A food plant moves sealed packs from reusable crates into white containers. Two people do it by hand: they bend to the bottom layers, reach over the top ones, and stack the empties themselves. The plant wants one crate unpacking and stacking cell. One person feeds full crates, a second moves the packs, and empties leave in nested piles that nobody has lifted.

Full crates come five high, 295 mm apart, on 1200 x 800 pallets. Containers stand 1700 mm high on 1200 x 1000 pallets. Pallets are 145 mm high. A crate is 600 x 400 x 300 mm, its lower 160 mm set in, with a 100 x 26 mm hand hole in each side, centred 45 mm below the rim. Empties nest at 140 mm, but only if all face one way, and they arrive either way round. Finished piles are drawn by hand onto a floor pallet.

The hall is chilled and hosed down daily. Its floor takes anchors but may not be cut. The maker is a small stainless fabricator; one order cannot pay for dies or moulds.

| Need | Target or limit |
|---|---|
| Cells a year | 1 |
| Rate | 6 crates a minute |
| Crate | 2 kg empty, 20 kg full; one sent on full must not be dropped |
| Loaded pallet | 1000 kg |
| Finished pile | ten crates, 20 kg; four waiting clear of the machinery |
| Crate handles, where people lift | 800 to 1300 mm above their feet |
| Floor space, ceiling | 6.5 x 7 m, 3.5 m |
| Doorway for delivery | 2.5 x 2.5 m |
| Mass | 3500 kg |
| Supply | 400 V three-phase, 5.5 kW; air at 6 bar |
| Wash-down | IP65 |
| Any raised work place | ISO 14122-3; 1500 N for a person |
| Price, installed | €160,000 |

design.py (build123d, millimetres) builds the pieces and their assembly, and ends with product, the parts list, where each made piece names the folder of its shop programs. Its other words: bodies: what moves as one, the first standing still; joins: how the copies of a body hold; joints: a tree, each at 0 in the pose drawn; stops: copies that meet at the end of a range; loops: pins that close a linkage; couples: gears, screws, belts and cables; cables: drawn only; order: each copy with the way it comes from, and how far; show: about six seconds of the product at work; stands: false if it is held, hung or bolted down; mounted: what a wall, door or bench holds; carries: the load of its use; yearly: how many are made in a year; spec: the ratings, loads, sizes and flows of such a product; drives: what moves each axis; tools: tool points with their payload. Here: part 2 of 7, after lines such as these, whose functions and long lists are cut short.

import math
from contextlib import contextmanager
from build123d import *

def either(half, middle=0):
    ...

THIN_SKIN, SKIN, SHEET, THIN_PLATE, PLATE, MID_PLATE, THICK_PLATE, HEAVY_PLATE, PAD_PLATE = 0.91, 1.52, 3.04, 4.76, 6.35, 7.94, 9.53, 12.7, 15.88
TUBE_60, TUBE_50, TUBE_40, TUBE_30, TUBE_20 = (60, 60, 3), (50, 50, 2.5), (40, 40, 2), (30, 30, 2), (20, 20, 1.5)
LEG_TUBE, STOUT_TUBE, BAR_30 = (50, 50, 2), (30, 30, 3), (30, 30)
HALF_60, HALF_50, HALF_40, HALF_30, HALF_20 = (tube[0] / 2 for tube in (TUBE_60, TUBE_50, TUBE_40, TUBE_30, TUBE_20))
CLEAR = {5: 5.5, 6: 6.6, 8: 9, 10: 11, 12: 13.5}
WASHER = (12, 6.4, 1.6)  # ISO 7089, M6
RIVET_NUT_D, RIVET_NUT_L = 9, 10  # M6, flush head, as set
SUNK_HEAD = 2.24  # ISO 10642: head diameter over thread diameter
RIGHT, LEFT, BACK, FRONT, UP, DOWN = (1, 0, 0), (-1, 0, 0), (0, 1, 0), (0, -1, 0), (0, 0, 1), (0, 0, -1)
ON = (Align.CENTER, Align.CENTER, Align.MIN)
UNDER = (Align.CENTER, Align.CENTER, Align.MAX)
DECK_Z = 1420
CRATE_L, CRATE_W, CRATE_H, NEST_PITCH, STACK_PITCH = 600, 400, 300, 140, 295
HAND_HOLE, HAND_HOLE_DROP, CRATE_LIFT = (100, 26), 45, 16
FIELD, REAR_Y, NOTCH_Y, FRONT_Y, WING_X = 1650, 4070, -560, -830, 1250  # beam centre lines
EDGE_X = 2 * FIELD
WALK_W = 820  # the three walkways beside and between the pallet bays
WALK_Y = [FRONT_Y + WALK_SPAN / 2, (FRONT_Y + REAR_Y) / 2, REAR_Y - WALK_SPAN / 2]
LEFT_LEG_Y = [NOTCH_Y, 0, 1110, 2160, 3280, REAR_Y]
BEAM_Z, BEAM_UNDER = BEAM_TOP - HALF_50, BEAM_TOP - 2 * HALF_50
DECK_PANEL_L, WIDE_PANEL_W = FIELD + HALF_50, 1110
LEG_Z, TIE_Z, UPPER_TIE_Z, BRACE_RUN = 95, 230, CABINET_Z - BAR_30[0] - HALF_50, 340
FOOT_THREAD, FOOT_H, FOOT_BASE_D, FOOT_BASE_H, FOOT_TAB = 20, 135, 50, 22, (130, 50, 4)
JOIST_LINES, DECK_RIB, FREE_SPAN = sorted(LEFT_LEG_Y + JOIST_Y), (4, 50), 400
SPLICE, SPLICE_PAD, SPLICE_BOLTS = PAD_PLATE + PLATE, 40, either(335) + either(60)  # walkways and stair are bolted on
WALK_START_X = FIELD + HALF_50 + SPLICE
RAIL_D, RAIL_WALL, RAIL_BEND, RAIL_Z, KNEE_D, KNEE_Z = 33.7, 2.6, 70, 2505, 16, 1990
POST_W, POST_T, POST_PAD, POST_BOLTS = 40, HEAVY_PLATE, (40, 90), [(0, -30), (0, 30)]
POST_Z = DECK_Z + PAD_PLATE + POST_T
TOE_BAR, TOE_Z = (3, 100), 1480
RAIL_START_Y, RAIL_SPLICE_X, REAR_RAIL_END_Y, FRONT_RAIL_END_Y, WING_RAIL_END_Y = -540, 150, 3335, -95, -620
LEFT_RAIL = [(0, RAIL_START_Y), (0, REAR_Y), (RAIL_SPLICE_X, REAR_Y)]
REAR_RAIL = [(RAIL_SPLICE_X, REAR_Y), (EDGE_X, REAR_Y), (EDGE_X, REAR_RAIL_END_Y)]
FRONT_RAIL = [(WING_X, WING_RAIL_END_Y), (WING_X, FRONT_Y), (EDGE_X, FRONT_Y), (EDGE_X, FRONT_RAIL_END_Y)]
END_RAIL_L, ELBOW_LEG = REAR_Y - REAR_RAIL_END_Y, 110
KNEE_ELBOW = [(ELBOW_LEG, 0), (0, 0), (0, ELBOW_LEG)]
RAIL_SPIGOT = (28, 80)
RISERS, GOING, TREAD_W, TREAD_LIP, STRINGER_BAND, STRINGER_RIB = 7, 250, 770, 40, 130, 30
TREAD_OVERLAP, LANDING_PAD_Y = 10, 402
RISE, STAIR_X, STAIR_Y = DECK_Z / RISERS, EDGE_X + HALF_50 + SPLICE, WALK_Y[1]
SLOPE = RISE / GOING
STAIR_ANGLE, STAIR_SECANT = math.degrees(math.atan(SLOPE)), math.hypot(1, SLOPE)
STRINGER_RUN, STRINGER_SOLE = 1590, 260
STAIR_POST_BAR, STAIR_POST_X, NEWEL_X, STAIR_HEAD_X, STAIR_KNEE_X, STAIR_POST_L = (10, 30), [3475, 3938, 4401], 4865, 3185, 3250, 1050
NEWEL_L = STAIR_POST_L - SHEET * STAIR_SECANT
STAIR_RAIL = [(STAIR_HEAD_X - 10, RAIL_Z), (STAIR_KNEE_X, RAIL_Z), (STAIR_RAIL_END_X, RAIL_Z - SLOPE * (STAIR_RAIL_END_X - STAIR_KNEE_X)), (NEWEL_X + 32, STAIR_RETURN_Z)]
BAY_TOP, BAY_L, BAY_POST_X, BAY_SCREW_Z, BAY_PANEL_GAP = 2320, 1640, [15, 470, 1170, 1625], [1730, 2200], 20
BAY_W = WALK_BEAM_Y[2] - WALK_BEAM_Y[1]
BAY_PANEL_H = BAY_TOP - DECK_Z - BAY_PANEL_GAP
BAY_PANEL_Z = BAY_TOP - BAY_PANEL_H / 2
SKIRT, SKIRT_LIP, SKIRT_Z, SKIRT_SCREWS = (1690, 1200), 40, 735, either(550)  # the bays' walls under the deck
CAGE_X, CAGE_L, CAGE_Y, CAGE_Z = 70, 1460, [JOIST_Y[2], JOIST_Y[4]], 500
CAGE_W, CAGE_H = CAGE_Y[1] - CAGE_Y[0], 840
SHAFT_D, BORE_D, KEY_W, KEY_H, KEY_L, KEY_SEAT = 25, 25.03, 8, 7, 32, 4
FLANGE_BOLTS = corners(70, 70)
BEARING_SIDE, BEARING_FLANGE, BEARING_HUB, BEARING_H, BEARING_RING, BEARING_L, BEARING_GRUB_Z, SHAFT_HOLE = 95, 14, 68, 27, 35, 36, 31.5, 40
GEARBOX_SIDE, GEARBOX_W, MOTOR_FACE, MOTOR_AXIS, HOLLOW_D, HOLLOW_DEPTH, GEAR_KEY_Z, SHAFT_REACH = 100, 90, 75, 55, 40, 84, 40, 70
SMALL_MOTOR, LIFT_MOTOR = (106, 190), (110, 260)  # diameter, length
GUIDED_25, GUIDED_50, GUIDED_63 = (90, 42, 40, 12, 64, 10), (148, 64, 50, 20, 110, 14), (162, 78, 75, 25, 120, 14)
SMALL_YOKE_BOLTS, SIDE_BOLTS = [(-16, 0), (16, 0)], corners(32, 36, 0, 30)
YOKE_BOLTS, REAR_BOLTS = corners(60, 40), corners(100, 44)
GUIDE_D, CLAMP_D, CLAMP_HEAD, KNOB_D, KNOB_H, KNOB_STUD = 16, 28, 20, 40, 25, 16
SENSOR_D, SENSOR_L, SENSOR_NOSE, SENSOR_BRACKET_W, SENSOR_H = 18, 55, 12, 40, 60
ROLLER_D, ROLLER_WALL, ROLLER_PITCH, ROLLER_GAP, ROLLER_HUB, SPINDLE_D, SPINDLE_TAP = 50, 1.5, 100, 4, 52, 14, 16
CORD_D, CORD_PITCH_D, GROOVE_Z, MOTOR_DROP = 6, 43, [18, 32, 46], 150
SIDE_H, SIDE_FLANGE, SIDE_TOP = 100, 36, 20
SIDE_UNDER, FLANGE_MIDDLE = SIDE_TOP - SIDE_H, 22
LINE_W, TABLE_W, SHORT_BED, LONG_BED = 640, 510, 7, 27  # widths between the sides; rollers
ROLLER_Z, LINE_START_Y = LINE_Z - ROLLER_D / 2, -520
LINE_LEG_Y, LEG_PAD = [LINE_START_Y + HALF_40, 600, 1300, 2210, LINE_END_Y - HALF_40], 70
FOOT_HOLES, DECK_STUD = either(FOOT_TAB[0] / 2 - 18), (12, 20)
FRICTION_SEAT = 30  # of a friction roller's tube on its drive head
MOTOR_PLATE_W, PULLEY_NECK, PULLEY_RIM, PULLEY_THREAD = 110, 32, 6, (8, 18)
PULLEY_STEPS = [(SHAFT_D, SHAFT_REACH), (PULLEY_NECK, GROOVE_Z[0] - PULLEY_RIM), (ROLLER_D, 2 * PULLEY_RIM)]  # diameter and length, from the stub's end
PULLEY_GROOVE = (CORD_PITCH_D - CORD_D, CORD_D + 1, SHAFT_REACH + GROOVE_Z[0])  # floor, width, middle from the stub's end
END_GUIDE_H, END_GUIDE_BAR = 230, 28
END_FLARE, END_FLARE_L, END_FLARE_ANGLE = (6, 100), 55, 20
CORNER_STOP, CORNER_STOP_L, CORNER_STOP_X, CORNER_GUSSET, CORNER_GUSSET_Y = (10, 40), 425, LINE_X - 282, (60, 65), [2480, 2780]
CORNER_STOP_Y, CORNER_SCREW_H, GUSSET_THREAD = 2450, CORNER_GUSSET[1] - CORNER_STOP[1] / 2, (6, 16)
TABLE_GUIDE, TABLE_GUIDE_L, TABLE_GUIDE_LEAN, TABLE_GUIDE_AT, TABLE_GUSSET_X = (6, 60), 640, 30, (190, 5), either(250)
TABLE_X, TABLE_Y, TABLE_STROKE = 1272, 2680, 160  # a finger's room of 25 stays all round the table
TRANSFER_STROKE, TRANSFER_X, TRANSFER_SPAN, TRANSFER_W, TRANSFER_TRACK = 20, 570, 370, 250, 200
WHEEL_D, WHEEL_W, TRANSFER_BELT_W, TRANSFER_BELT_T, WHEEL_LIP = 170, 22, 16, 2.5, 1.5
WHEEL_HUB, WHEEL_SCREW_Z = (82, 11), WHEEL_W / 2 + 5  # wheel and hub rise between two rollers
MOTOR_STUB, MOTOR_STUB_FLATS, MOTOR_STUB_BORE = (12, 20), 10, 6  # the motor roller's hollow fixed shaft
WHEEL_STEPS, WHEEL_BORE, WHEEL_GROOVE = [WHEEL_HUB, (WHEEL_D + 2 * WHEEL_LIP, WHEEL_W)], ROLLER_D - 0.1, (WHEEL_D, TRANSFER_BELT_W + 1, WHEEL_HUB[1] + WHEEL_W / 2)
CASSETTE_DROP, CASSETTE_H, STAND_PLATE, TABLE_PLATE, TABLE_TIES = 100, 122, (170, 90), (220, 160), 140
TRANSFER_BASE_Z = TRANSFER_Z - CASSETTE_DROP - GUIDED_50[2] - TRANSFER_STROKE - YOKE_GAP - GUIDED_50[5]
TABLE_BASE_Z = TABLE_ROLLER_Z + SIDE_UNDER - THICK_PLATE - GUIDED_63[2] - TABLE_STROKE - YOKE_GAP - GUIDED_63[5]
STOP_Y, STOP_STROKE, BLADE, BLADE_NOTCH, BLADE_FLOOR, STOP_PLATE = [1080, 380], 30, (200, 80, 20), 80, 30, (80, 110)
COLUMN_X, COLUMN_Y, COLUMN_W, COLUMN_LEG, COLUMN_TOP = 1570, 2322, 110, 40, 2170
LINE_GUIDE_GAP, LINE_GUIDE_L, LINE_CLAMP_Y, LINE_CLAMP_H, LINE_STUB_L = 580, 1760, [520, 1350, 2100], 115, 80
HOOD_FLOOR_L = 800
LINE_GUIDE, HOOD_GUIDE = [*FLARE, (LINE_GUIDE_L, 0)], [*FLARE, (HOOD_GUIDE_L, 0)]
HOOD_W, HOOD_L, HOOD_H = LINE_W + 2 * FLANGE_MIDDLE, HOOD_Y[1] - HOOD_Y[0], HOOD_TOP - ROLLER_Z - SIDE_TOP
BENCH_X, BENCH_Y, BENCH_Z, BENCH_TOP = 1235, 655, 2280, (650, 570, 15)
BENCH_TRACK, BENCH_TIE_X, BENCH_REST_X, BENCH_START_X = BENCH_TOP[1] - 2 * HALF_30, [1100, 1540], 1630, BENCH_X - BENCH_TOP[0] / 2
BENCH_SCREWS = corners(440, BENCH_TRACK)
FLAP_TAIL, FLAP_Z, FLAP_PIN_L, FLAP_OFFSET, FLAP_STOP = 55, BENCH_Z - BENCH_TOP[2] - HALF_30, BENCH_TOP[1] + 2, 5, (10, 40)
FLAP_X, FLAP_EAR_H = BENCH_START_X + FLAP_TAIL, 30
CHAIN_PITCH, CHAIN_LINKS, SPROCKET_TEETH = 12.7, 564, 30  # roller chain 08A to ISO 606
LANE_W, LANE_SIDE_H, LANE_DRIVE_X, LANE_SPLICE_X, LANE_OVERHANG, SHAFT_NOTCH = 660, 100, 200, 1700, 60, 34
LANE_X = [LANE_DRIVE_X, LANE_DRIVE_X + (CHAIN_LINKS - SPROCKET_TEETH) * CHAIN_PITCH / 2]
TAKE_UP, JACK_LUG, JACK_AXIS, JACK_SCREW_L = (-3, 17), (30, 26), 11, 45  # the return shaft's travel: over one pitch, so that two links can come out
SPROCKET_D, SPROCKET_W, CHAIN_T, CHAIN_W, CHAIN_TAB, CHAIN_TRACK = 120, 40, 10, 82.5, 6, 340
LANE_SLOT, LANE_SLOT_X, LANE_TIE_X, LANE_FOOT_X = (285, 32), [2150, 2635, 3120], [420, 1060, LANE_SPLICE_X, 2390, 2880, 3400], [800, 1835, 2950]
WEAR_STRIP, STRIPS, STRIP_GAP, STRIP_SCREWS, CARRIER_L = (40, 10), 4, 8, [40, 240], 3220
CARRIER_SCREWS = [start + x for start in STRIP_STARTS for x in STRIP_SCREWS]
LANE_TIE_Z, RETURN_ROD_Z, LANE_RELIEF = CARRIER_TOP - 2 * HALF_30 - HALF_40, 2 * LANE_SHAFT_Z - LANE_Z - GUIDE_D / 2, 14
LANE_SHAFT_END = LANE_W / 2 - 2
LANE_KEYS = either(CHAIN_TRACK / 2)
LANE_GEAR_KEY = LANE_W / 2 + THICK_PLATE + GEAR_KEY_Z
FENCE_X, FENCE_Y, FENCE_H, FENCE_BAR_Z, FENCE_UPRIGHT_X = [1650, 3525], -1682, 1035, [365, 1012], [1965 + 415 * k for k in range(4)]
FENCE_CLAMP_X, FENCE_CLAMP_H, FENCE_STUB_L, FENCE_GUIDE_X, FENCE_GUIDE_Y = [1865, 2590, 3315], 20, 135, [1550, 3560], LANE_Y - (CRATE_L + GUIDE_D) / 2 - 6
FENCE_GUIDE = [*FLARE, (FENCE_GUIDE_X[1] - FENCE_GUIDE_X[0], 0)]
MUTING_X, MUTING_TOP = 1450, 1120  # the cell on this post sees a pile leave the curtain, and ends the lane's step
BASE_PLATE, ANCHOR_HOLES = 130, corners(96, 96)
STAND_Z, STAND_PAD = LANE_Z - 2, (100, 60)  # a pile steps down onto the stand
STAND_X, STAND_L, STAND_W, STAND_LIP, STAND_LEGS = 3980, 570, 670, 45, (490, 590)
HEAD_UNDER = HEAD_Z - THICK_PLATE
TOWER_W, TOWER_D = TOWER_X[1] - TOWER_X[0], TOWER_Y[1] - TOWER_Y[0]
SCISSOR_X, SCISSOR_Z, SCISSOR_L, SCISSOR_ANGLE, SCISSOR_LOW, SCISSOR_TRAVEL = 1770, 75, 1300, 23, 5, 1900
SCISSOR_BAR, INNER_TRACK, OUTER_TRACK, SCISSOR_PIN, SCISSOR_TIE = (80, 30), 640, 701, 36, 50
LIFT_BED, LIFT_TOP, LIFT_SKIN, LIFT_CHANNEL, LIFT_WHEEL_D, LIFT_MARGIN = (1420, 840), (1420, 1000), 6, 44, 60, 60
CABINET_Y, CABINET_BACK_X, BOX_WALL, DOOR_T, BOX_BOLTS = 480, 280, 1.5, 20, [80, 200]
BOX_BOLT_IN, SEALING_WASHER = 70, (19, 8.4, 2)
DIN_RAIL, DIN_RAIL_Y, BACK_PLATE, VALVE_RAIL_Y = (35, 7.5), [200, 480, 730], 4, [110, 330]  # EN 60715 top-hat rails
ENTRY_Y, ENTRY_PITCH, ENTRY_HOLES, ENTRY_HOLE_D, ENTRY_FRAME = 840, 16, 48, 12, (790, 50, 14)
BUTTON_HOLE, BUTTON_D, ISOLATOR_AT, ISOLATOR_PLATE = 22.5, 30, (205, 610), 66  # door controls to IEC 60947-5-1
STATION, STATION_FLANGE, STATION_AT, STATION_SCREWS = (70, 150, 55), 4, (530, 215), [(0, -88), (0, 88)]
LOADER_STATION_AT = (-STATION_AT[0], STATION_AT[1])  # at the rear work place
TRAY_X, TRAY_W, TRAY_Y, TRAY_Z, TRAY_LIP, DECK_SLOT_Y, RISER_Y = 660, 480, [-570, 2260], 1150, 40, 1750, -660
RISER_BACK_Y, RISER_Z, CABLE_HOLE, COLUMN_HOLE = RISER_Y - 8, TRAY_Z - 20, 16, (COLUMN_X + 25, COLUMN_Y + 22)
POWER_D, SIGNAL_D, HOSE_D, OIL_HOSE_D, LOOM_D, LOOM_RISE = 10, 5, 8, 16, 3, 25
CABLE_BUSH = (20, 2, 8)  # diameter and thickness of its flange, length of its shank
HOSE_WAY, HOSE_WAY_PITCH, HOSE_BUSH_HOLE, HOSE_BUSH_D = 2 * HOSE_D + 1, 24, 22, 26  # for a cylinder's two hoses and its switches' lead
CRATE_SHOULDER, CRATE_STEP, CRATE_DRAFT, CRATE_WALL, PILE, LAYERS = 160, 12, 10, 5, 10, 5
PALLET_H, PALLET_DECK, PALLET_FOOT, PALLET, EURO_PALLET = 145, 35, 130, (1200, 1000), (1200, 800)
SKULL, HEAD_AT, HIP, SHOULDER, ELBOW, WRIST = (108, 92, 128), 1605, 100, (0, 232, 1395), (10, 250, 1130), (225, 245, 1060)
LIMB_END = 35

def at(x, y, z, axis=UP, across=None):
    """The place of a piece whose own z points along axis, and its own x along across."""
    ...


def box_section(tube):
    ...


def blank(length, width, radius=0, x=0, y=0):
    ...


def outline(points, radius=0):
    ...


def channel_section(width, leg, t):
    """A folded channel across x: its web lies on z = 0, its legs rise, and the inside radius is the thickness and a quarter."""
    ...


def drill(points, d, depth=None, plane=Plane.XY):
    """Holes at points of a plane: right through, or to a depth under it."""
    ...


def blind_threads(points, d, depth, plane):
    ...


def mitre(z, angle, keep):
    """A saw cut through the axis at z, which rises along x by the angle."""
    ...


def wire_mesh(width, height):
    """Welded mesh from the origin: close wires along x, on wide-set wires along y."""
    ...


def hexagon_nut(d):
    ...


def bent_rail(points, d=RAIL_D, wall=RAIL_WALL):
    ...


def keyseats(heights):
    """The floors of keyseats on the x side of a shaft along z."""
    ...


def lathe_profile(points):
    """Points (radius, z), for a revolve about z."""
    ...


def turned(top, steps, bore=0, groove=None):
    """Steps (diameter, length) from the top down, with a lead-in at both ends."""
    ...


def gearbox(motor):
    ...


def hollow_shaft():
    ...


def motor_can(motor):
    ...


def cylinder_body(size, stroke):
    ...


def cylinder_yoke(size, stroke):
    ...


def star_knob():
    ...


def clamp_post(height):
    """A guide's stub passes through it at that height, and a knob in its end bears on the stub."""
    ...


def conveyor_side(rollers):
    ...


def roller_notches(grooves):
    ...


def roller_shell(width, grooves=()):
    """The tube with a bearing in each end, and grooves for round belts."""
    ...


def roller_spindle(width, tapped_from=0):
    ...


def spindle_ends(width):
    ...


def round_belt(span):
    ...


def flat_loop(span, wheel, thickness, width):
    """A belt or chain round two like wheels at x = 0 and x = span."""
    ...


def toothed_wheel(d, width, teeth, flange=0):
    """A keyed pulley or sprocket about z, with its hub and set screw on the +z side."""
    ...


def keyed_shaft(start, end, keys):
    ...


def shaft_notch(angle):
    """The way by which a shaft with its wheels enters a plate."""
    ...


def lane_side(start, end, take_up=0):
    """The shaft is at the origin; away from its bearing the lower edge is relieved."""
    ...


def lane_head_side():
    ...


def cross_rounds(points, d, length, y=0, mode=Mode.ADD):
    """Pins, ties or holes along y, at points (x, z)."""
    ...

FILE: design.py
def lift_deck(size, skin_z):
    """Bed or table: a skin at that height from the fixed pin, and two channels with the pin's bores."""
    middle, rail, way = size[0] / 2 - LIFT_MARGIN, (OUTER_TRACK + SCISSOR_BAR[1] + 1) / 2, math.copysign(1, skin_z)
    with BuildPart() as deck:
        with BuildSketch(Plane.XY.offset(skin_z)):
            add(blank(*size, 10, middle))
        extrude(amount=-way * LIFT_SKIN)
        with BuildSketch(Plane.XY.offset(skin_z)):
            for y in either(rail + LIFT_CHANNEL / 2):
                add(blank(size[0] - 20, LIFT_CHANNEL, 0, middle, y))
        extrude(amount=-skin_z - way * (LIFT_WHEEL_D / 2 + LIFT_SKIN))
        with Locations((SCISSOR_L * 0.6, 0, 0)):
            Box(SCISSOR_L, 2 * (rail + LIFT_CHANNEL - LIFT_SKIN), LIFT_WHEEL_D + 0.4, mode=Mode.SUBTRACT)
        cross_rounds([(0, 0)], SCISSOR_PIN + 0.2, size[1], mode=Mode.SUBTRACT)
    return deck.part


def enclosure(size, rails):
    width, height, depth = size
    with BuildPart() as box:
        extrude(blank(width, height, 3, 0, height / 2), depth)
        with Locations((0, height / 2, BACK_PLATE)):
            Box(width - 2 * BOX_WALL, height - 2 * BOX_WALL, depth, align=ON, mode=Mode.SUBTRACT)
        with Locations(*[(0, y, BACK_PLATE) for y in rails]):
            Box(width - 60, *DIN_RAIL, align=ON)
        drill([(x, z) for x in either(width / 2 - BOX_BOLT_IN) for z in BOX_BOLTS], CLEAR[8], 2 * BOX_WALL, Plane.XZ)
    return box.part


def enclosure_door(size):
    with BuildPart() as door:
        extrude(blank(*size[:2], 3, 0, size[1] / 2), DOOR_T)
        extrude(blank(size[0] - 2 * BOX_WALL, size[1] - 2 * BOX_WALL, 0, 0, size[1] / 2), DOOR_T - BOX_WALL, mode=Mode.SUBTRACT)
    return door.part


def rail_module(size):
    """A unit that clips on a top-hat rail, with a step for its terminals above and below."""
    with BuildPart() as module:
        Box(size[0], size[1], size[2] * 0.7, align=ON)
        Box(size[0], size[1] * 0.6, size[2], align=ON)
        Box(size[0], DIN_RAIL[0] - 0.04, DIN_RAIL[1], align=ON, mode=Mode.SUBTRACT)
    return module.part


def door_control(d, height):
    """The head of a door control; its barrel passes the door, and the contact block locks on behind."""
    with BuildPart() as head:
        Cylinder(BUTTON_D / 2, height, align=ON)
        with Locations((0, 0, height)):
            Cylinder(d / 2, height / 3, align=ON)
        Cylinder(BUTTON_HOLE / 2 - 0.1, DOOR_T, align=UNDER)
    return head.part


def grommet(flange, hole, bore):
    with BuildPart() as bush:
        Cylinder(flange / 2, CABLE_BUSH[1], align=ON)
        Cylinder(hole / 2, CABLE_BUSH[2], align=UNDER)
        drill([(0, 0)], bore)
    return bush.part


def entry_holes():
    return [((k - (ENTRY_HOLES - 1) / 2) * ENTRY_PITCH, ENTRY_Y) for k in range(ENTRY_HOLES)]


def crate_form(inset=0, top=CRATE_H):
    """The outside of a crate, or with an inset the room in it."""
    with BuildPart() as form:
        for z, less in ((inset, CRATE_STEP + CRATE_DRAFT + inset), (CRATE_SHOULDER + inset, CRATE_STEP + inset)):
            with BuildSketch(Plane.XY.offset(z)):
                Rectangle(CRATE_L - 2 * less, CRATE_W - 2 * less)
        loft(ruled=True)
        with BuildSketch(Plane.XY.offset(CRATE_SHOULDER + inset)):
            RectangleRounded(CRATE_L - 2 * inset, CRATE_W - 2 * inset, 16 - inset)
        extrude(amount=top - CRATE_SHOULDER - inset)
    return form.part


def crates(count, pitch):
    """So many crates on or in each other, as one shape."""
    top, room = (count - 1) * pitch, crate_form(CRATE_WALL)
    outside = crate_form(0, CRATE_H + top * (pitch == NEST_PITCH))
    with BuildPart() as stack:
        with Locations(*[(0, 0, k * pitch) for k in range(1 if pitch == NEST_PITCH else count)]):
            add(outside)
        with Locations((0, 0, top)):
            add(room, mode=Mode.SUBTRACT)
        with Locations(*[at(way[0] * CRATE_L / 2, way[1] * CRATE_W / 2, k * pitch + CRATE_H - HAND_HOLE_DROP, way) for k in range(count) for way in (LEFT, RIGHT, FRONT, BACK)]):
            Box(*HAND_HOLE, 4 * CRATE_WALL, mode=Mode.SUBTRACT)
    return stack.part


def pallet(size):
    with BuildPart() as deck:
        with Locations((0, 0, PALLET_H)):
            Box(*size, PALLET_DECK, align=UNDER)
        with GridLocations((size[0] - PALLET_FOOT) / 2 - 25, (size[1] - PALLET_FOOT) / 2 - 25, 3, 3):
            Box(PALLET_FOOT, PALLET_FOOT, PALLET_H, align=ON)
    return deck.part


def oval_loft(rows, y=0):
    with BuildPart() as form:
        for z, depth, width in rows:
            with BuildSketch(Plane((0, y, z))):
                RectangleRounded(depth, width, 0.45 * min(depth, width))
        loft()
    return form.part


def limb(a, b, thick, thin):
    """A taper with rounded ends, which reaches a little past both points."""
    with BuildPart() as taper:
        with Locations(Plane((Vector(a) + Vector(b)) / 2, z_dir=Vector(b) - Vector(a))):
            Cone(thick, thin, (Vector(b) - Vector(a)).length + 2 * LIMB_END)
        fillet(taper.edges().filter_by(GeomType.CIRCLE), 0.75 * thin)
    return taper.part


def cushion(length, width, height, radius):
    with BuildPart() as form:
        extrude(blank(length, width, radius), height)
        fillet(form.edges().filter_by(Axis.Z, reverse=True), 0.75 * radius)
    return form.part


def mirrored(point, side):
    return point[0], side * point[1], point[2]


def skull(grow=0):
    return oval_loft([(HEAD_AT + high * (SKULL[2] + grow), 2 * wide * (SKULL[0] + grow), 2 * wide * (SKULL[1] + grow)) for high, wide in ((-0.9, 0.6), (-0.5, 0.88), (0, 1), (0.5, 0.95), (0.85, 0.7), (1, 0.35))])


# -------------------- Pieces --------------------

def make_left_beam():
    with BuildPart() as piece:
        extrude(box_section(TUBE_50), REAR_Y - NOTCH_Y + 2 * HALF_50)
    return piece.part


def make_middle_beam():
    with BuildPart() as piece:
        extrude(box_section(TUBE_50), REAR_Y - FRONT_Y + 2 * HALF_50)
    return piece.part


def make_cross_beam():
    with BuildPart() as piece:
        extrude(box_section(TUBE_50), FIELD - 2 * HALF_50)
    return piece.part


def make_walkway_beam():
    with BuildPart() as piece:
        extrude(box_section(LEG_TUBE), EDGE_X - HALF_50 - WALK_START_X)
    return piece.part


def make_deck_rib():
    with BuildPart() as piece:
        extrude(blank(*DECK_RIB), FIELD - 2 * HALF_50)
    return piece.part


def make_splice_pad():
    with BuildPart() as piece:
        extrude(blank(SPLICE_PAD, SPLICE_PAD, 4), PAD_PLATE)
        drill([(0, 0)], 12)
    return piece.part


def make_splice_plate():
    with BuildPart() as piece:
        extrude(blank(WALK_W, 2 * HALF_50, 2), PLATE)
        drill([(x, 0) for x in SPLICE_BOLTS], CLEAR[12])
    return piece.part


def make_edge_beam():
    with BuildPart() as piece:
        extrude(box_section(LEG_TUBE), WALK_W)
    return piece.part


def make_wing_beam():
    with BuildPart() as piece:
        extrude(box_section(TUBE_50), FIELD - WING_X)
    return piece.part


def make_wing_tie():
    with BuildPart() as piece:
        extrude(box_section(TUBE_50), NOTCH_Y - FRONT_Y - 2 * HALF_50)
    return piece.part


def make_platform_leg():
    with BuildPart() as piece:
        extrude(box_section(LEG_TUBE), BEAM_UNDER - LEG_Z)
    return piece.part


def make_bay_leg():
    with BuildPart() as piece:
        add(make_platform_leg())
        drill([(0, SKIRT_Z + z - LEG_Z) for z in SKIRT_SCREWS], RIVET_NUT_D, HALF_50, Plane.XZ.offset(HALF_50))
    return piece.part


def make_front_tie():
    with BuildPart() as piece:
        extrude(box_section(LEG_TUBE), LEFT_LEG_Y[1] - LEFT_LEG_Y[0] - 2 * HALF_50)
    return piece.part


def make_cabinet_tie():
    with BuildPart() as piece:
        extrude(box_section(LEG_TUBE), LEFT_LEG_Y[2] - LEFT_LEG_Y[1] - 2 * HALF_50)
    return piece.part


def make_rear_tie():
    with BuildPart() as piece:
        extrude(box_section(LEG_TUBE), LEFT_LEG_Y[5] - LEFT_LEG_Y[4] - 2 * HALF_50)
    return piece.part


def make_knee_brace():
    with BuildPart() as piece:
        extrude(box_section(TUBE_30), BRACE_RUN, both=True)
        mitre(-BRACE_RUN / math.sqrt(2), -45, Keep.TOP)
        mitre(BRACE_RUN / math.sqrt(2), 45, Keep.BOTTOM)
    return piece.part


def make_foot_plate():
    with BuildPart() as piece:
        extrude(blank(*TUBE_50), HEAVY_PLATE)
        drill([(0, 0)], FOOT_THREAD)
    return piece.part


def make_levelling_foot():
    with BuildPart() as piece:
        extrude(blank(*FOOT_TAB), FOOT_TAB[2])
        drill([(x, 0) for x in FOOT_HOLES], CLEAR[12])
        with Locations((0, 0, FOOT_TAB[2])):
            Cone(FOOT_BASE_D / 2 - 1, FOOT_BASE_D / 3, FOOT_BASE_H - FOOT_TAB[2], align=ON)
        Cylinder(FOOT_THREAD / 2, FOOT_H, align=ON)
    return piece.part


def make_deck_panel():
    with BuildPart() as piece:
        extrude(blank(DECK_PANEL_L, WALK_W), SHEET)
    return piece.part


def make_slotted_deck_panel():
    with BuildPart() as piece:
        extrude(blank(DECK_PANEL_L, WALK_W), SHEET)
        extrude(blank(TRAY_W, 60, 20, TRAY_X - FIELD + DECK_PANEL_L / 2, DECK_SLOT_Y - WALK_Y[2] + 2 * WALK_W), SHEET, mode=Mode.SUBTRACT)  # cable way
        drill([(COLUMN_HOLE[0] - FIELD + DECK_PANEL_L / 2, COLUMN_HOLE[1] - WALK_Y[2] + 2 * WALK_W)], CABLE_HOLE)
    return piece.part


def make_walkway_panel():
    return make_deck_panel()


def make_wide_deck_panel():
    with BuildPart() as piece:
        extrude(blank(DECK_PANEL_L, WIDE_PANEL_W), SHEET)
    return piece.part


def make_wing_deck_panel():
    with BuildPart() as piece:
        extrude(blank(FIELD - WING_X + HALF_50, NOTCH_Y - FRONT_Y), SHEET)
    return piece.part


def make_post_pad():
    with BuildPart() as piece:
        extrude(blank(*POST_PAD, 4), PAD_PLATE)
        drill(POST_BOLTS, 8)
    return piece.part


def make_post_foot():
    with BuildPart() as piece:
        extrude(blank(*POST_PAD, 4), POST_T)
        drill(POST_BOLTS, CLEAR[8])
    return piece.part


def make_rail_post():
    """A flat post: the knee rail passes through it, and the handrail lies in its saddle."""
    with BuildPart() as piece:
        height = RAIL_Z - POST_Z - RAIL_D / 3
        extrude(outline([(-POST_W / 2, 0), (POST_W / 2, 0), (POST_W / 2, height - POST_W), (RAIL_D / 2, height), (-RAIL_D / 2, height), (-POST_W / 2, height - POST_W)]), POST_T)
        drill([(0, RAIL_Z - POST_Z)], RAIL_D)
        drill([(0, KNEE_Z - POST_Z + 0.25)], KNEE_D + 0.5)
    return piece.part


def make_left_handrail():
    return bent_rail(LEFT_RAIL)


def make_rear_handrail():
    return bent_rail(REAR_RAIL)


def make_front_handrail():
    return bent_rail(FRONT_RAIL)


def make_rail_cap():
    with BuildPart() as piece:
        Cylinder(RAIL_D / 2, SHEET, align=ON)
    return piece.part


def make_rail_spigot():
    with BuildPart() as piece:
        Cylinder(RAIL_SPIGOT[0] / 2, RAIL_SPIGOT[1])
    return piece.part


def make_small_cap():
    with BuildPart() as piece:
        extrude(blank(*TUBE_30), SKIN)
    return piece.part


def make_left_knee_rail():
    with BuildPart() as piece:
        Cylinder(KNEE_D / 2, REAR_Y - RAIL_START_Y - ELBOW_LEG, align=ON)
    return piece.part


def make_rear_knee_rail():
    with BuildPart() as piece:
        Cylinder(KNEE_D / 2, EDGE_X - 2 * ELBOW_LEG, align=ON)
    return piece.part


def make_front_knee_rail():
    with BuildPart() as piece:
        Cylinder(KNEE_D / 2, EDGE_X - WING_X - ELBOW_LEG, align=ON)
    return piece.part


def make_end_knee_rail():
    with BuildPart() as piece:
        Cylinder(KNEE_D / 2, END_RAIL_L - ELBOW_LEG, align=ON)
    return piece.part


def make_knee_rail_elbow():
    return bent_rail(KNEE_ELBOW, KNEE_D, 0)


def make_left_toe_board():
    with BuildPart() as piece:
        extrude(blank(*TOE_BAR), REAR_Y - RAIL_START_Y - POST_W / 2 - TOE_BAR[0])
    return piece.part


def make_rear_toe_board():
    with BuildPart() as piece:
        extrude(blank(*TOE_BAR), EDGE_X - POST_W)
    return piece.part


def make_front_toe_board():
    with BuildPart() as piece:
        extrude(blank(*TOE_BAR), EDGE_X - WING_X - POST_W / 2)
    return piece.part


def make_end_toe_board():
    with BuildPart() as piece:
        extrude(blank(*TOE_BAR), END_RAIL_L - POST_W / 2 - TOE_BAR[0])
    return piece.part


def make_stringer():
    """An unbroken band under the line of the nosings; below it a rib follows each tread, round a window."""
    with BuildPart() as piece:
        lip, heel = TREAD_LIP + 2, STRINGER_RUN - STRINGER_SOLE
        tooth = [(-GOING, -lip), ((lip - STRINGER_BAND) / SLOPE, -lip), (0, -STRINGER_BAND)]
        steps = [(k * GOING + x, DECK_Z - k * RISE + z) for k in range(1, RISERS) for x, z in tooth][:-2]
        extrude(outline([(0, DECK_Z), *steps, (heel, steps[-1][1]), (heel, PLATE), (STRINGER_RUN, PLATE), (STRINGER_RUN, DECK_Z - SLOPE * STRINGER_RUN)], 4), PLATE)
        window = RISE - STRINGER_BAND - SLOPE * STRINGER_RIB / 2
        for k in range(1, RISERS):
            x, z = (k - 1) * GOING + STRINGER_RIB / 2, DECK_Z - k * RISE + 5
            extrude(outline([(x, z), (x + window / SLOPE, z), (x, z + window)], 4), PLATE, mode=Mode.SUBTRACT)
    return piece.part


def make_tread():
    with BuildPart() as piece:
        extrude(channel_section(GOING + TREAD_OVERLAP, TREAD_LIP, SHEET), TREAD_W / 2, both=True)
    return piece.part


def make_stair_sole():
    with BuildPart() as piece:
        extrude(blank(STRINGER_SOLE + 100, 60, 6), PLATE)
        drill([(x, 0) for x in either(STRINGER_SOLE / 2 + 28)], CLEAR[12])
    return piece.part


def make_stair_post():
    with BuildPart() as piece:
        extrude(blank(*STAIR_POST_BAR), STAIR_POST_L + POST_W)
        mitre(STAIR_POST_L, -STAIR_ANGLE, Keep.BOTTOM)
    return piece.part


def make_newel_post():
    with BuildPart() as piece:
        extrude(box_section(TUBE_30), STAIR_POST_L + POST_W)
        mitre(NEWEL_L, -STAIR_ANGLE, Keep.BOTTOM)
    return piece.part


def make_newel_cap():
    with BuildPart() as piece:
        extrude(blank(TUBE_30[0] * STAIR_SECANT, TUBE_30[1], 2), SHEET)
    return piece.part


def make_landing_post():
    with BuildPart() as piece:
        extrude(blank(*STAIR_POST_BAR), RAIL_Z - RAIL_D / 2 - BAY_TOP - PAD_PLATE - POST_T)
    return piece.part


def make_stair_handrail():
    return bent_rail(STAIR_RAIL)


def make_stair_knee_rail():
    with BuildPart() as piece:
        Cylinder(KNEE_D / 2, (NEWEL_X - STAIR_X) * STAIR_SECANT, align=ON)
    return piece.part


def make_bay_post():
    with BuildPart() as piece:
        extrude(box_section(STOUT_TUBE), BAY_TOP - DECK_Z - 2 * HALF_30)
        drill([(0, z - DECK_Z) for z in BAY_SCREW_Z], RIVET_NUT_D, HALF_30, Plane.XZ.offset(HALF_30))
    return piece.part


def make_bay_corner_post():
    with BuildPart() as piece:
        extrude(box_section(STOUT_TUBE), BAY_TOP - DECK_Z - 2 * HALF_30)
        for side in (Plane.XZ, Plane.YZ):
            drill([(0, z - DECK_Z) for z in BAY_SCREW_Z], RIVET_NUT_D, HALF_30 / 2, side.offset(HALF_30))
    return piece.part


def make_bay_side_rail():
    with BuildPart() as piece:
        extrude(box_section(TUBE_30), BAY_L)
    return piece.part


def make_bay_end_rail():
    with BuildPart() as piece:
        extrude(box_section(TUBE_30), BAY_W - 2 * HALF_30)
        drill([(0, z) for z in (HALF_30, BAY_W - 3 * HALF_30)], RIVET_NUT_D, HALF_30, Plane.XZ.offset(HALF_30))
    return piece.part


def make_rail_seat():
    with BuildPart() as piece:
        extrude(blank(*BAR_30, 4), THICK_PLATE)
        drill([(0, 0)], CLEAR[6])
    return piece.part


def make_bay_side_panel():
    with BuildPart() as piece:
        extrude(blank(BAY_L, BAY_PANEL_H, 3), SKIN)
        drill([(x - BAY_L / 2, z - BAY_PANEL_Z) for x in BAY_POST_X for z in BAY_SCREW_Z], CLEAR[6])
    return piece.part


def make_bay_end_panel():
    with BuildPart() as piece:
        extrude(blank(BAY_W + 2 * HALF_30, BAY_PANEL_H, 3), SKIN)
        drill([(y, z - BAY_PANEL_Z) for y in either(BAY_W / 2) for z in BAY_SCREW_Z], CLEAR[6])
        drill([(STATION_AT[0] + x, STATION_AT[1] + y) for x, y in STATION_SCREWS], CLEAR[6])
        drill([STATION_AT], CABLE_HOLE)
    return piece.part


def make_loader_end_panel():
    with BuildPart() as piece:
        add(make_bay_end_panel())
        drill([(LOADER_STATION_AT[0] + x, LOADER_STATION_AT[1] + y) for x, y in STATION_SCREWS], CLEAR[6])
        drill([LOADER_STATION_AT], CABLE_HOLE)
    return piece.part


def make_bay_skirt():
    with BuildPart() as piece:
        extrude(channel_section(SKIRT[1], SKIRT_LIP, THIN_SKIN), SKIRT[0] / 2, both=True)
        drill([(x, z) for x in either(FIELD / 2) for z in SKIRT_SCREWS], CLEAR[6])
        drill([(x, SKIRT_LIP / 2) for x in either(FIELD / 2)], CABLE_HOLE, plane=Plane.XZ)
    return piece.part


def make_bay_end_mesh():
    return wire_mesh(BAY_W, SKIRT[1])


def make_cage_hanger():
    with BuildPart() as piece:
        extrude(box_section(TUBE_30), BEAM_UNDER - CAGE_Z)
    return piece.part


def make_cage_side_rail():
    with BuildPart() as piece:
        extrude(box_section(TUBE_30), CAGE_L - 2 * HALF_30)
    return piece.part


def make_cage_end_rail():
    with BuildPart() as piece:
        extrude(box_section(TUBE_30), CAGE_W - 2 * HALF_30)
    return piece.part


def make_cage_side_mesh():
    return wire_mesh(CAGE_L, CAGE_H)


def make_cage_end_mesh():
    return wire_mesh(CAGE_W, CAGE_H)


def make_cage_floor_mesh():
    return wire_mesh(CAGE_W, CAGE_L)


def make_key():
    with BuildPart() as piece:
        with BuildSketch():
            SlotOverall(KEY_L, KEY_W)
        extrude(amount=KEY_H)
    return piece.part


def make_washer_m6():
    with BuildPart() as piece:
        Cylinder(WASHER[0] / 2, WASHER[2], align=ON)
        Hole(WASHER[1] / 2)
    return piece.part


def make_nut_m20():
    return hexagon_nut(20)


def make_rivet_nut_m6():
    with BuildPart() as piece:
        Cylinder(RIVET_NUT_D / 2, RIVET_NUT_L, align=UNDER)
        Hole(3)
    return piece.part


def make_earth_tab():
    with BuildPart() as piece:
        extrude(blank(*BAR_30, 4), THICK_PLATE)
        drill([(0, 0)], 6)
    return piece.part


def make_screw_tab():
    return make_earth_tab()


def make_ring_lug():
    with BuildPart() as piece:
        extrude(blank(WASHER[0], 2 * WASHER[0], 5, 0, WASHER[0] / 2), WASHER[2])
        Hole(WASHER[1] / 2)
    return piece.part


def make_cable_bush():
    return grommet(CABLE_BUSH[0], CABLE_HOLE, HOSE_D + 1)


def make_hose_bush():
    return grommet(HOSE_BUSH_D, HOSE_BUSH_HOLE, HOSE_WAY)


def make_bearing_housing():
    with BuildPart() as piece:
        extrude(blank(BEARING_SIDE, BEARING_SIDE, 12), BEARING_FLANGE)
        Cylinder(BEARING_HUB / 2, BEARING_H, align=ON)
        with Locations((0, 0, BEARING_FLANGE)):
            Cylinder(BEARING_RING / 2 + 4.1, 8.2, mode=Mode.SUBTRACT)
        drill([(0, 0)], BEARING_RING + 0.1)
        drill(FLANGE_BOLTS, 12)
    return piece.part


def make_bearing_ring():
    with BuildPart() as piece:
        with Locations((0, 0, BEARING_L)):
            Cylinder(BEARING_RING / 2, BEARING_L - 2, align=UNDER)
        with Locations((0, 0, BEARING_FLANGE)):
            Cylinder(BEARING_RING / 2 + 4, 8)
        drill([(0, 0)], BORE_D)
        drill([(0, BEARING_GRUB_Z)], 6, BEARING_RING / 2, Plane.XZ.offset(BEARING_RING / 2))
    return piece.part


def make_conveyor_gearbox():
    return gearbox(SMALL_MOTOR)


def make_conveyor_motor():
    return motor_can(SMALL_MOTOR)


def make_conveyor_hollow_shaft():
    return hollow_shaft()


def make_star_knob():
    return star_knob()


def make_sensor_bracket():
    with BuildPart() as piece:
        extrude(blank(SENSOR_BRACKET_W, SENSOR_H + SENSOR_BRACKET_W / 2, 2, 0, SENSOR_BRACKET_W / 4 - SENSOR_H / 2), PLATE)
        drill([(0, 0)], SENSOR_D)
    return piece.part


def make_long_conveyor_side():
    return conveyor_side(LONG_BED)


def make_short_conveyor_side():
    return conveyor_side(SHORT_BED)


def make_conveyor_tie():
    with BuildPart() as piece:
        extrude(box_section(TUBE_40), LINE_W)
    return piece.part


def make_table_tie():
    with BuildPart() as piece:
        extrude(box_section(TUBE_40), TABLE_W)
    return piece.part


def make_conveyor_leg():
    with BuildPart() as piece:
        extrude(box_section(TUBE_40), ROLLER_Z + SIDE_UNDER - DECK_Z - PLATE - LEG_Z)
    return piece.part


def make_leg_pad():
    with BuildPart() as piece:
        extrude(blank(LEG_PAD, LEG_PAD, 6), PLATE)
    return piece.part


def make_foot_pad():
    with BuildPart() as piece:
        extrude(blank(*FOOT_TAB), PLATE)
    return piece.part


def make_weld_stud():
    with BuildPart() as piece:
        Cylinder(DECK_STUD[0] / 2, DECK_STUD[1], align=ON)
    return piece.part


def make_motor_plate():
    with BuildPart() as piece:
        height = MOTOR_DROP + SIDE_UNDER + 2 * HALF_40 + MOTOR_PLATE_W / 2
        extrude(blank(MOTOR_PLATE_W, height, 6, 0, (height - MOTOR_PLATE_W) / 2), PLATE)
        drill([(0, 0)], ROLLER_D + 4)
        drill(FLANGE_BOLTS, CLEAR[8])
    return piece.part


def make_end_guide():
    with BuildPart() as piece:
        width = LINE_W + 2 * SHEET
        extrude(blank(width, END_GUIDE_H, 3, 0, END_GUIDE_H / 2), PLATE)
        for top, height in ((END_GUIDE_H - END_GUIDE_BAR, 65), (END_GUIDE_H - 2 * END_GUIDE_BAR - 65, 45)):
            extrude(blank(width - 2 * END_GUIDE_BAR, height, 6, 0, top - height / 2), PLATE, mode=Mode.SUBTRACT)
    return piece.part


def make_end_flare():
    with BuildPart() as piece:
        extrude(blank(*END_FLARE), END_FLARE_L, both=True)
        mitre(0, END_FLARE_ANGLE, Keep.TOP)
    return piece.part

def make_corner_stop():
    """The transfer runs the crate against it, which squares it on the centre of the line."""
    with BuildPart() as piece:
        extrude(blank(*CORNER_STOP), CORNER_STOP_L)
        with Locations(*[at(CORNER_STOP[0] / 2, 0, y - CORNER_STOP_Y, RIGHT) for y in CORNER_GUSSET_Y]):
            CounterSinkHole(CLEAR[6] / 2, SUNK_HEAD * 3, counter_sink_angle=90)
    return piece.part


def make_corner_gusset():
    with BuildPart() as piece:
        extrude(blank(*CORNER_GUSSET, 2, -CORNER_GUSSET[0] / 2, CORNER_GUSSET[1] / 2), HEAVY_PLATE)
        blind_threads([(CORNER_SCREW_H, HEAVY_PLATE / 2)], *GUSSET_THREAD, Plane.YZ)
    return piece.part


def make_table_guide():
    """It leans toward the operator: a crate that is set down short slides down it into line."""
    with BuildPart() as piece:
        extrude(blank(*TABLE_GUIDE), TABLE_GUIDE_L / 2, both=True)
        with Locations(*[at(-TABLE_GUIDE[0] / 2, 0, z, LEFT) for z in TABLE_GUSSET_X]):
            CounterSinkHole(CLEAR[6] / 2, SUNK_HEAD * 3, counter_sink_angle=90)
    return piece.part


def make_table_gusset():
    with BuildPart() as piece:
        lean, flange = math.radians(TABLE_GUIDE_LEAN), SIDE_TOP - ROLLER_D / 2 - TABLE_GUIDE_AT[1]
        inner = TABLE_W / 2 - TABLE_GUIDE_AT[0]
        top = (TABLE_GUIDE[1] * math.sin(lean), TABLE_GUIDE[1] * math.cos(lean))
        extrude(outline([(0, 0), (inner, flange), (inner + SIDE_FLANGE, flange), (inner + SIDE_FLANGE, 0), top], 2), HEAVY_PLATE)
        blind_threads([(HEAVY_PLATE / 2, TABLE_GUIDE[1] / 2)], *GUSSET_THREAD, Plane(Rot(0, 0, -TABLE_GUIDE_LEAN) * Plane.ZY.location))
    return piece.part


def make_transfer_stand():
    with BuildPart() as piece:
        extrude(box_section(TUBE_60), TRANSFER_BASE_Z - MID_PLATE - DECK_Z)
    return piece.part


def make_table_stand():
    with BuildPart() as piece:
        extrude(box_section(TUBE_60), TABLE_BASE_Z - MID_PLATE - DECK_Z)
    return piece.part


def make_stand_plate():
    with BuildPart() as piece:
        extrude(blank(*STAND_PLATE, 6), MID_PLATE)
        drill(REAR_BOLTS + [(0, 0)], CLEAR[8])
    return piece.part


def make_table_plate():
    with BuildPart() as piece:
        extrude(blank(*TABLE_PLATE, 6), THICK_PLATE)
        drill(YOKE_BOLTS, CLEAR[8])
    return piece.part


def make_table_column():
    with BuildPart() as piece:
        extrude(channel_section(COLUMN_W, COLUMN_LEG, SHEET), COLUMN_TOP - DECK_Z)
    return piece.part


def make_stop_plate():
    with BuildPart() as piece:
        extrude(blank(*STOP_PLATE, 4, 0, STOP_PLATE[1] / 2 - 8), PLATE)
        drill(SIDE_BOLTS, CLEAR[6])
    return piece.part


def make_stop_blade():
    with BuildPart() as piece:
        extrude(blank(*BLADE[:2], 6, 0, BLADE[1] / 2), BLADE[2])
        extrude(blank(BLADE_NOTCH, BLADE[1], 6, 0, BLADE[1] / 2 + BLADE_FLOOR), BLADE[2], mode=Mode.SUBTRACT)
        drill([(x, BLADE[2] / 2) for x, _ in SMALL_YOKE_BOLTS], CLEAR[6], plane=Plane.XZ)
    return piece.part


def make_transfer_cassette():
    with BuildPart() as piece:
        extrude(channel_section(TRANSFER_W + 2 * THIN_PLATE, CASSETTE_H, THIN_PLATE), TRANSFER_SPAN / 2 + 30, both=True)
        drill([(x, CASSETTE_DROP) for x in either(TRANSFER_SPAN / 2)], CLEAR[8], plane=Plane.XZ)
        with BuildSketch(Plane.XZ):  # the fork for the flats of the motor roller's shaft
            add(blank(MOTOR_STUB_FLATS + 0.3, CASSETTE_H, 1, -TRANSFER_SPAN / 2, CASSETTE_DROP + (CASSETTE_H - CLEAR[12]) / 2))
        extrude(amount=TRANSFER_W, mode=Mode.SUBTRACT)
        drill(YOKE_BOLTS, CLEAR[8])
    return piece.part


def make_transfer_wheel():
    """Pressed onto its roller, 0.1 tight, and locked by two set screws; the lips keep the belt."""
    with BuildPart() as piece:
        add(turned(WHEEL_W / 2 + WHEEL_HUB[1], WHEEL_STEPS, WHEEL_BORE, WHEEL_GROOVE))
        for side in (Plane.YZ, Plane.XZ):
            drill([(0, WHEEL_SCREW_Z)], 6, WHEEL_HUB[0] / 2, side.offset(WHEEL_HUB[0] / 2))
    return piece.part


def make_drive_pulley():
    """Its stub is keyed in the gearmotor's hollow shaft, and drawn against it by a screw."""
    with BuildPart() as piece:
        add(turned(SHAFT_REACH, PULLEY_STEPS, groove=PULLEY_GROOVE))
        extrude(keyseats([GEAR_KEY_Z]), KEY_H, mode=Mode.SUBTRACT)
        blind_threads([(0, 0)], *PULLEY_THREAD, Plane.XY.offset(SHAFT_REACH))
    return piece.part


def make_line_roller():
    return roller_shell(LINE_W, GROOVE_Z)


def make_line_spindle():
    return roller_spindle(LINE_W)


def make_friction_head():
    with BuildPart() as piece:
        bore, inner, outer, end = SPINDLE_D / 2 + 0.05, ROLLER_D / 2 - ROLLER_WALL, ROLLER_D / 2, ROLLER_HUB + FRICTION_SEAT
        revolve(lathe_profile([(bore, ROLLER_GAP), (outer, ROLLER_GAP), *roller_notches(GROOVE_Z), (outer, ROLLER_HUB), (inner, ROLLER_HUB), (inner, end), (bore, end)]), Axis.Z)
    return piece.part


def make_friction_roller():
    with BuildPart() as piece:
        # It turns with its head
        bore, inner, outer, near, far = SPINDLE_D / 2 + 0.05, ROLLER_D / 2 - ROLLER_WALL, ROLLER_D / 2, ROLLER_HUB + 1, LINE_W - ROLLER_GAP
        revolve(lathe_profile([(inner, near), (outer, near), (outer, far), (bore, far), (bore, far - 15), (inner, far - 15)]), Axis.Z)
    return piece.part


def make_friction_spindle():
    return roller_spindle(LINE_W)


def make_table_roller():
    return roller_shell(TABLE_W, GROOVE_Z)


def make_table_spindle():
    return roller_spindle(TABLE_W)


def make_motor_roller():
    return roller_shell(TRANSFER_W)


def make_motor_spindle():
    with BuildPart() as piece:
        add(roller_spindle(TRANSFER_W, 1))
        with BuildSketch():  # the lead leaves through this end
            Circle(MOTOR_STUB[0] / 2)
            Rectangle(MOTOR_STUB_FLATS, 2 * MOTOR_STUB[0], mode=Mode.INTERSECT)
            Circle(MOTOR_STUB_BORE / 2, mode=Mode.SUBTRACT)
        extrude(amount=-MOTOR_STUB[1])
        with Locations((0, 0, ROLLER_HUB + 5)):
            Cylinder(ROLLER_D / 2 - 3, TRANSFER_W - ROLLER_HUB - 30, align=ON)
    return piece.part


def make_return_roller():
    return roller_shell(TRANSFER_W)


def make_return_spindle():
    return roller_spindle(TRANSFER_W)


def make_roller_belt():
    return round_belt(ROLLER_PITCH)


def make_motor_belt():
    return round_belt(MOTOR_DROP)


def make_transfer_belt():
    return flat_loop(TRANSFER_SPAN, WHEEL_D, TRANSFER_BELT_T, TRANSFER_BELT_W)


def make_stop_cylinder():
    return cylinder_body(GUIDED_25, STOP_STROKE)


def make_stop_yoke():
    return cylinder_yoke(GUIDED_25, STOP_STROKE)


def make_transfer_cylinder():
    return cylinder_body(GUIDED_50, TRANSFER_STROKE)


def make_transfer_yoke():
    return cylinder_yoke(GUIDED_50, TRANSFER_STROKE)


def make_table_cylinder():
    return cylinder_body(GUIDED_63, TABLE_STROKE)


def make_table_yoke():
    return cylinder_yoke(GUIDED_63, TABLE_STROKE)


def make_line_clamp_post():
    return clamp_post(LINE_CLAMP_H)


def make_line_guide():
    return bent_rail(LINE_GUIDE, GUIDE_D, 0)


def make_line_guide_stub():
    with BuildPart() as piece:
        Cylinder(GUIDE_D / 2, LINE_STUB_L, align=ON)
    return piece.part


def make_hood_guide():
    return bent_rail(HOOD_GUIDE, GUIDE_D, 0)


def make_hood_guide_stub():
    with BuildPart() as piece:
        Cylinder(GUIDE_D / 2, (HOOD_W - LINE_GUIDE_GAP) / 2 - HALF_20 - GUIDE_D, align=ON)
    return piece.part


def make_hood_post():
    with BuildPart() as piece:
        extrude(box_section(TUBE_20), HOOD_H - 2 * HALF_20)
    return piece.part


def make_hood_bow():
    with BuildPart() as piece:
        extrude(box_section(TUBE_20), HOOD_W + 2 * HALF_20)
    return piece.part


def make_hood_rail():
    with BuildPart() as piece:
        extrude(box_section(TUBE_20), HOOD_L - 2 * HALF_20)
    return piece.part


def make_hood_roof_mesh():
    return wire_mesh(HOOD_L, HOOD_W)


def make_hood_side_mesh():
    return wire_mesh(HOOD_L, HOOD_H)


def make_hood_floor_mesh():
    return wire_mesh(HOOD_FLOOR_L, HOOD_W)


def make_bench_leg():
    with BuildPart() as piece:
        extrude(box_section(TUBE_30), FLAP_Z - HALF_30 - SKIN - DECK_Z - PLATE)
    return piece.part


def make_flap_post():
    with BuildPart() as piece:
        extrude(box_section(TUBE_40), FLAP_Z - FLAP_EAR_H - SHEET - DECK_Z - PLATE)
    return piece.part


def make_flap_post_cap():
    with BuildPart() as piece:
        extrude(blank(*TUBE_40), SHEET)
    return piece.part


def make_flap_ear():
    with BuildPart() as piece:
        extrude(blank(TUBE_40[0], FLAP_EAR_H + HALF_40, 2, FLAP_OFFSET, (HALF_40 - FLAP_EAR_H) / 2), THICK_PLATE)
        drill([(0, 0)], CLEAR[8])
    return piece.part


def make_flap_pin():
    with BuildPart() as piece:
        Cylinder(GUIDE_D / 2, FLAP_PIN_L, align=ON)
        for end in spindle_ends(FLAP_PIN_L):
            blind_threads([(0, 0)], *PULLEY_THREAD, end)
    return piece.part


def make_flap_stop():
    with BuildPart() as piece:
        extrude(blank(*FLAP_STOP), FLAP_PIN_L / 2 + 2 * HALF_40, both=True)
    return piece.part


def make_bench_rail():
    with BuildPart() as piece:
        extrude(box_section(STOUT_TUBE), BENCH_REST_X + HALF_20 - BENCH_START_X)
        drill([(0, FLAP_TAIL)], GUIDE_D + 0.5, plane=Plane.XZ)
        drill([(0, BENCH_TOP[0] / 2 + x) for x, _ in BENCH_SCREWS[::2]], RIVET_NUT_D, HALF_30, Plane.YZ.offset(HALF_30))
    return piece.part


def make_bench_tie():
    with BuildPart() as piece:
        extrude(box_section(TUBE_30), BENCH_TRACK - 2 * HALF_30)
    return piece.part


def make_bench_top():
    with BuildPart() as piece:
        extrude(blank(*BENCH_TOP[:2], 10), BENCH_TOP[2])
        with Locations(*[(x, y, BENCH_TOP[2]) for x, y in BENCH_SCREWS]):
            CounterSinkHole(CLEAR[6] / 2, SUNK_HEAD * 3, counter_sink_angle=90)
    return piece.part


def make_lane_front_side():
    with BuildPart() as piece:
        extrude(lane_head_side(), THICK_PLATE)
        drill(FLANGE_BOLTS, 10)
    return piece.part


def make_lane_rear_side():
    with BuildPart() as piece:
        extrude(lane_head_side(), THICK_PLATE)
        extrude(shaft_notch(90), THICK_PLATE, mode=Mode.SUBTRACT)
        drill(FLANGE_BOLTS, CLEAR[8])
    return piece.part


def make_lane_tail_side():
    with BuildPart() as piece:
        extrude(lane_side(LANE_SPLICE_X - LANE_X[1], LANE_OVERHANG + TAKE_UP[1], TAKE_UP[1]), THICK_PLATE)
        for x in LANE_SLOT_X:  # wash-down slots
            extrude(blank(*LANE_SLOT, 8, x - LANE_X[1], LANE_RELIEF / 2), THICK_PLATE, mode=Mode.SUBTRACT)
        for x, y in FLANGE_BOLTS:  # take-up
            extrude(blank(CLEAR[10] + TAKE_UP[1] - TAKE_UP[0], CLEAR[10], 5, x + sum(TAKE_UP) / 2, y), THICK_PLATE, mode=Mode.SUBTRACT)
    return piece.part


def make_take_up_plate():
    """The return bearing is bolted to it through the slots of the lane's side; a jack screw pushes it."""
    with BuildPart() as piece:
        extrude(blank(LANE_SIDE_H, LANE_SIDE_H, 8), PAD_PLATE)
        drill(FLANGE_BOLTS, 10)
    return piece.part


def make_jack_lug():
    with BuildPart() as piece:
        extrude(blank(*JACK_LUG, 2, 0, JACK_LUG[1] / 2 - JACK_AXIS), HEAVY_PLATE)
        drill([(0, 0)], 8)
    return piece.part


def make_lane_tie():
    with BuildPart() as piece:
        extrude(box_section(TUBE_40), LANE_W)
    return piece.part


def make_return_hanger():
    with BuildPart() as piece:
        extrude(blank(*BAR_30), LANE_TIE_Z - HALF_40 - RETURN_ROD_Z - GUIDE_D / 2)
    return piece.part


def make_return_rod():
    """It carries both chains' return runs clear of the floor."""
    with BuildPart() as piece:
        Cylinder(GUIDE_D / 2, CHAIN_TRACK + CHAIN_W + 2 * CHAIN_T)
    return piece.part


def make_chain_carrier():
    with BuildPart() as piece:
        extrude(box_section(STOUT_TUBE), CARRIER_L)
        drill([(0, z) for z in CARRIER_SCREWS], RIVET_NUT_D, HALF_30, Plane.YZ.offset(HALF_30))
    return piece.part


def make_wear_strip():
    """Screwed down at its upstream end only, so that it can grow in a hot wash."""
    with BuildPart() as piece:
        extrude(blank(*WEAR_STRIP[::-1]), CARRIER_L / STRIPS - STRIP_GAP)
        with Locations(*[at(WEAR_STRIP[1] / 2, 0, z, RIGHT) for z in STRIP_SCREWS]):
            CounterSinkHole(CLEAR[6] / 2, SUNK_HEAD * 3 + 1, counter_sink_angle=90)
    return piece.part


def make_lane_drive_shaft():
    return keyed_shaft(-LANE_SHAFT_END, LANE_W / 2 + THICK_PLATE + SHAFT_REACH, [*LANE_KEYS, LANE_GEAR_KEY])


def make_lane_return_shaft():
    return keyed_shaft(-LANE_SHAFT_END, LANE_SHAFT_END, LANE_KEYS)


def make_sprocket():
    return toothed_wheel(SPROCKET_D, SPROCKET_W, SPROCKET_TEETH)


def make_lane_chain():
    """Its two rows of tabs straddle wear strip and sprockets."""
    with BuildPart() as piece:
        add(flat_loop(LANE_X[1] - LANE_X[0], SPROCKET_D, CHAIN_T, CHAIN_W))
        tabs = flat_loop(LANE_X[1] - LANE_X[0], SPROCKET_D - 2 * CHAIN_TAB, CHAIN_TAB + 1, CHAIN_TAB)
        with Locations(*[(0, 0, z) for z in either((SPROCKET_W + CHAIN_TAB + 0.6) / 2)]):
            add(tabs)
    return piece.part


def make_lane_gearbox():
    return gearbox(SMALL_MOTOR)


def make_lane_motor():
    return motor_can(SMALL_MOTOR)


def make_lane_hollow_shaft():
    return hollow_shaft()


def make_base_plate():
    with BuildPart() as piece:
        extrude(blank(BASE_PLATE, BASE_PLATE, 4), THICK_PLATE)
        drill(ANCHOR_HOLES, CLEAR[12])
    return piece.part


def make_fence_post():
    with BuildPart() as piece:
        extrude(box_section(LEG_TUBE), FENCE_H - THICK_PLATE - SHEET)
    return piece.part


def make_post_cap():
    with BuildPart() as piece:
        extrude(blank(*TUBE_50), SHEET)
    return piece.part


def make_bright_cap():
    return make_post_cap()


def make_fence_bar():
    with BuildPart() as piece:
        extrude(box_section(TUBE_40), FENCE_X[1] - FENCE_X[0] - 2 * HALF_50)
    return piece.part


def make_fence_upright():
    with BuildPart() as piece:
        extrude(box_section(TUBE_30), FENCE_BAR_Z[1] - FENCE_BAR_Z[0] - 2 * HALF_40)
    return piece.part


def make_fence_clamp_post():
    return clamp_post(FENCE_CLAMP_H)


def make_fence_guide():
    return bent_rail(FENCE_GUIDE, GUIDE_D, 0)


def make_fence_guide_stub():
    with BuildPart() as piece:
        Cylinder(GUIDE_D / 2, FENCE_STUB_L, align=ON)
    return piece.part


def make_muting_stay():
    with BuildPart() as piece:
        extrude(box_section(TUBE_20), FENCE_X[0] - HALF_50 - MUTING_X - HALF_30)
    return piece.part


def make_fence_knob():
    return star_knob()


def make_stand_top():
    with BuildPart() as piece:
        extrude(channel_section(STAND_W, STAND_LIP, SHEET), STAND_L / 2, both=True)
    return piece.part


def make_stand_leg():
    with BuildPart() as piece:
        extrude(box_section(LEG_TUBE), STAND_Z - SHEET - PLATE)
    return piece.part


def make_stand_pad():
    with BuildPart() as piece:
        extrude(blank(*STAND_PAD, 6, (STAND_PAD[0] - STAND_PAD[1]) / 2), PLATE)
        drill([(STAND_PAD[0] / 2, 0)], CLEAR[12])
    return piece.part


def make_tower_post():
    with BuildPart() as piece:
        extrude(box_section(TUBE_60), HEAD_UNDER - THICK_PLATE)
    return piece.part


def make_tower_beam():
    with BuildPart() as piece:
        extrude(box_section(TUBE_60), TOWER_W - 2 * HALF_60)
    return piece.part
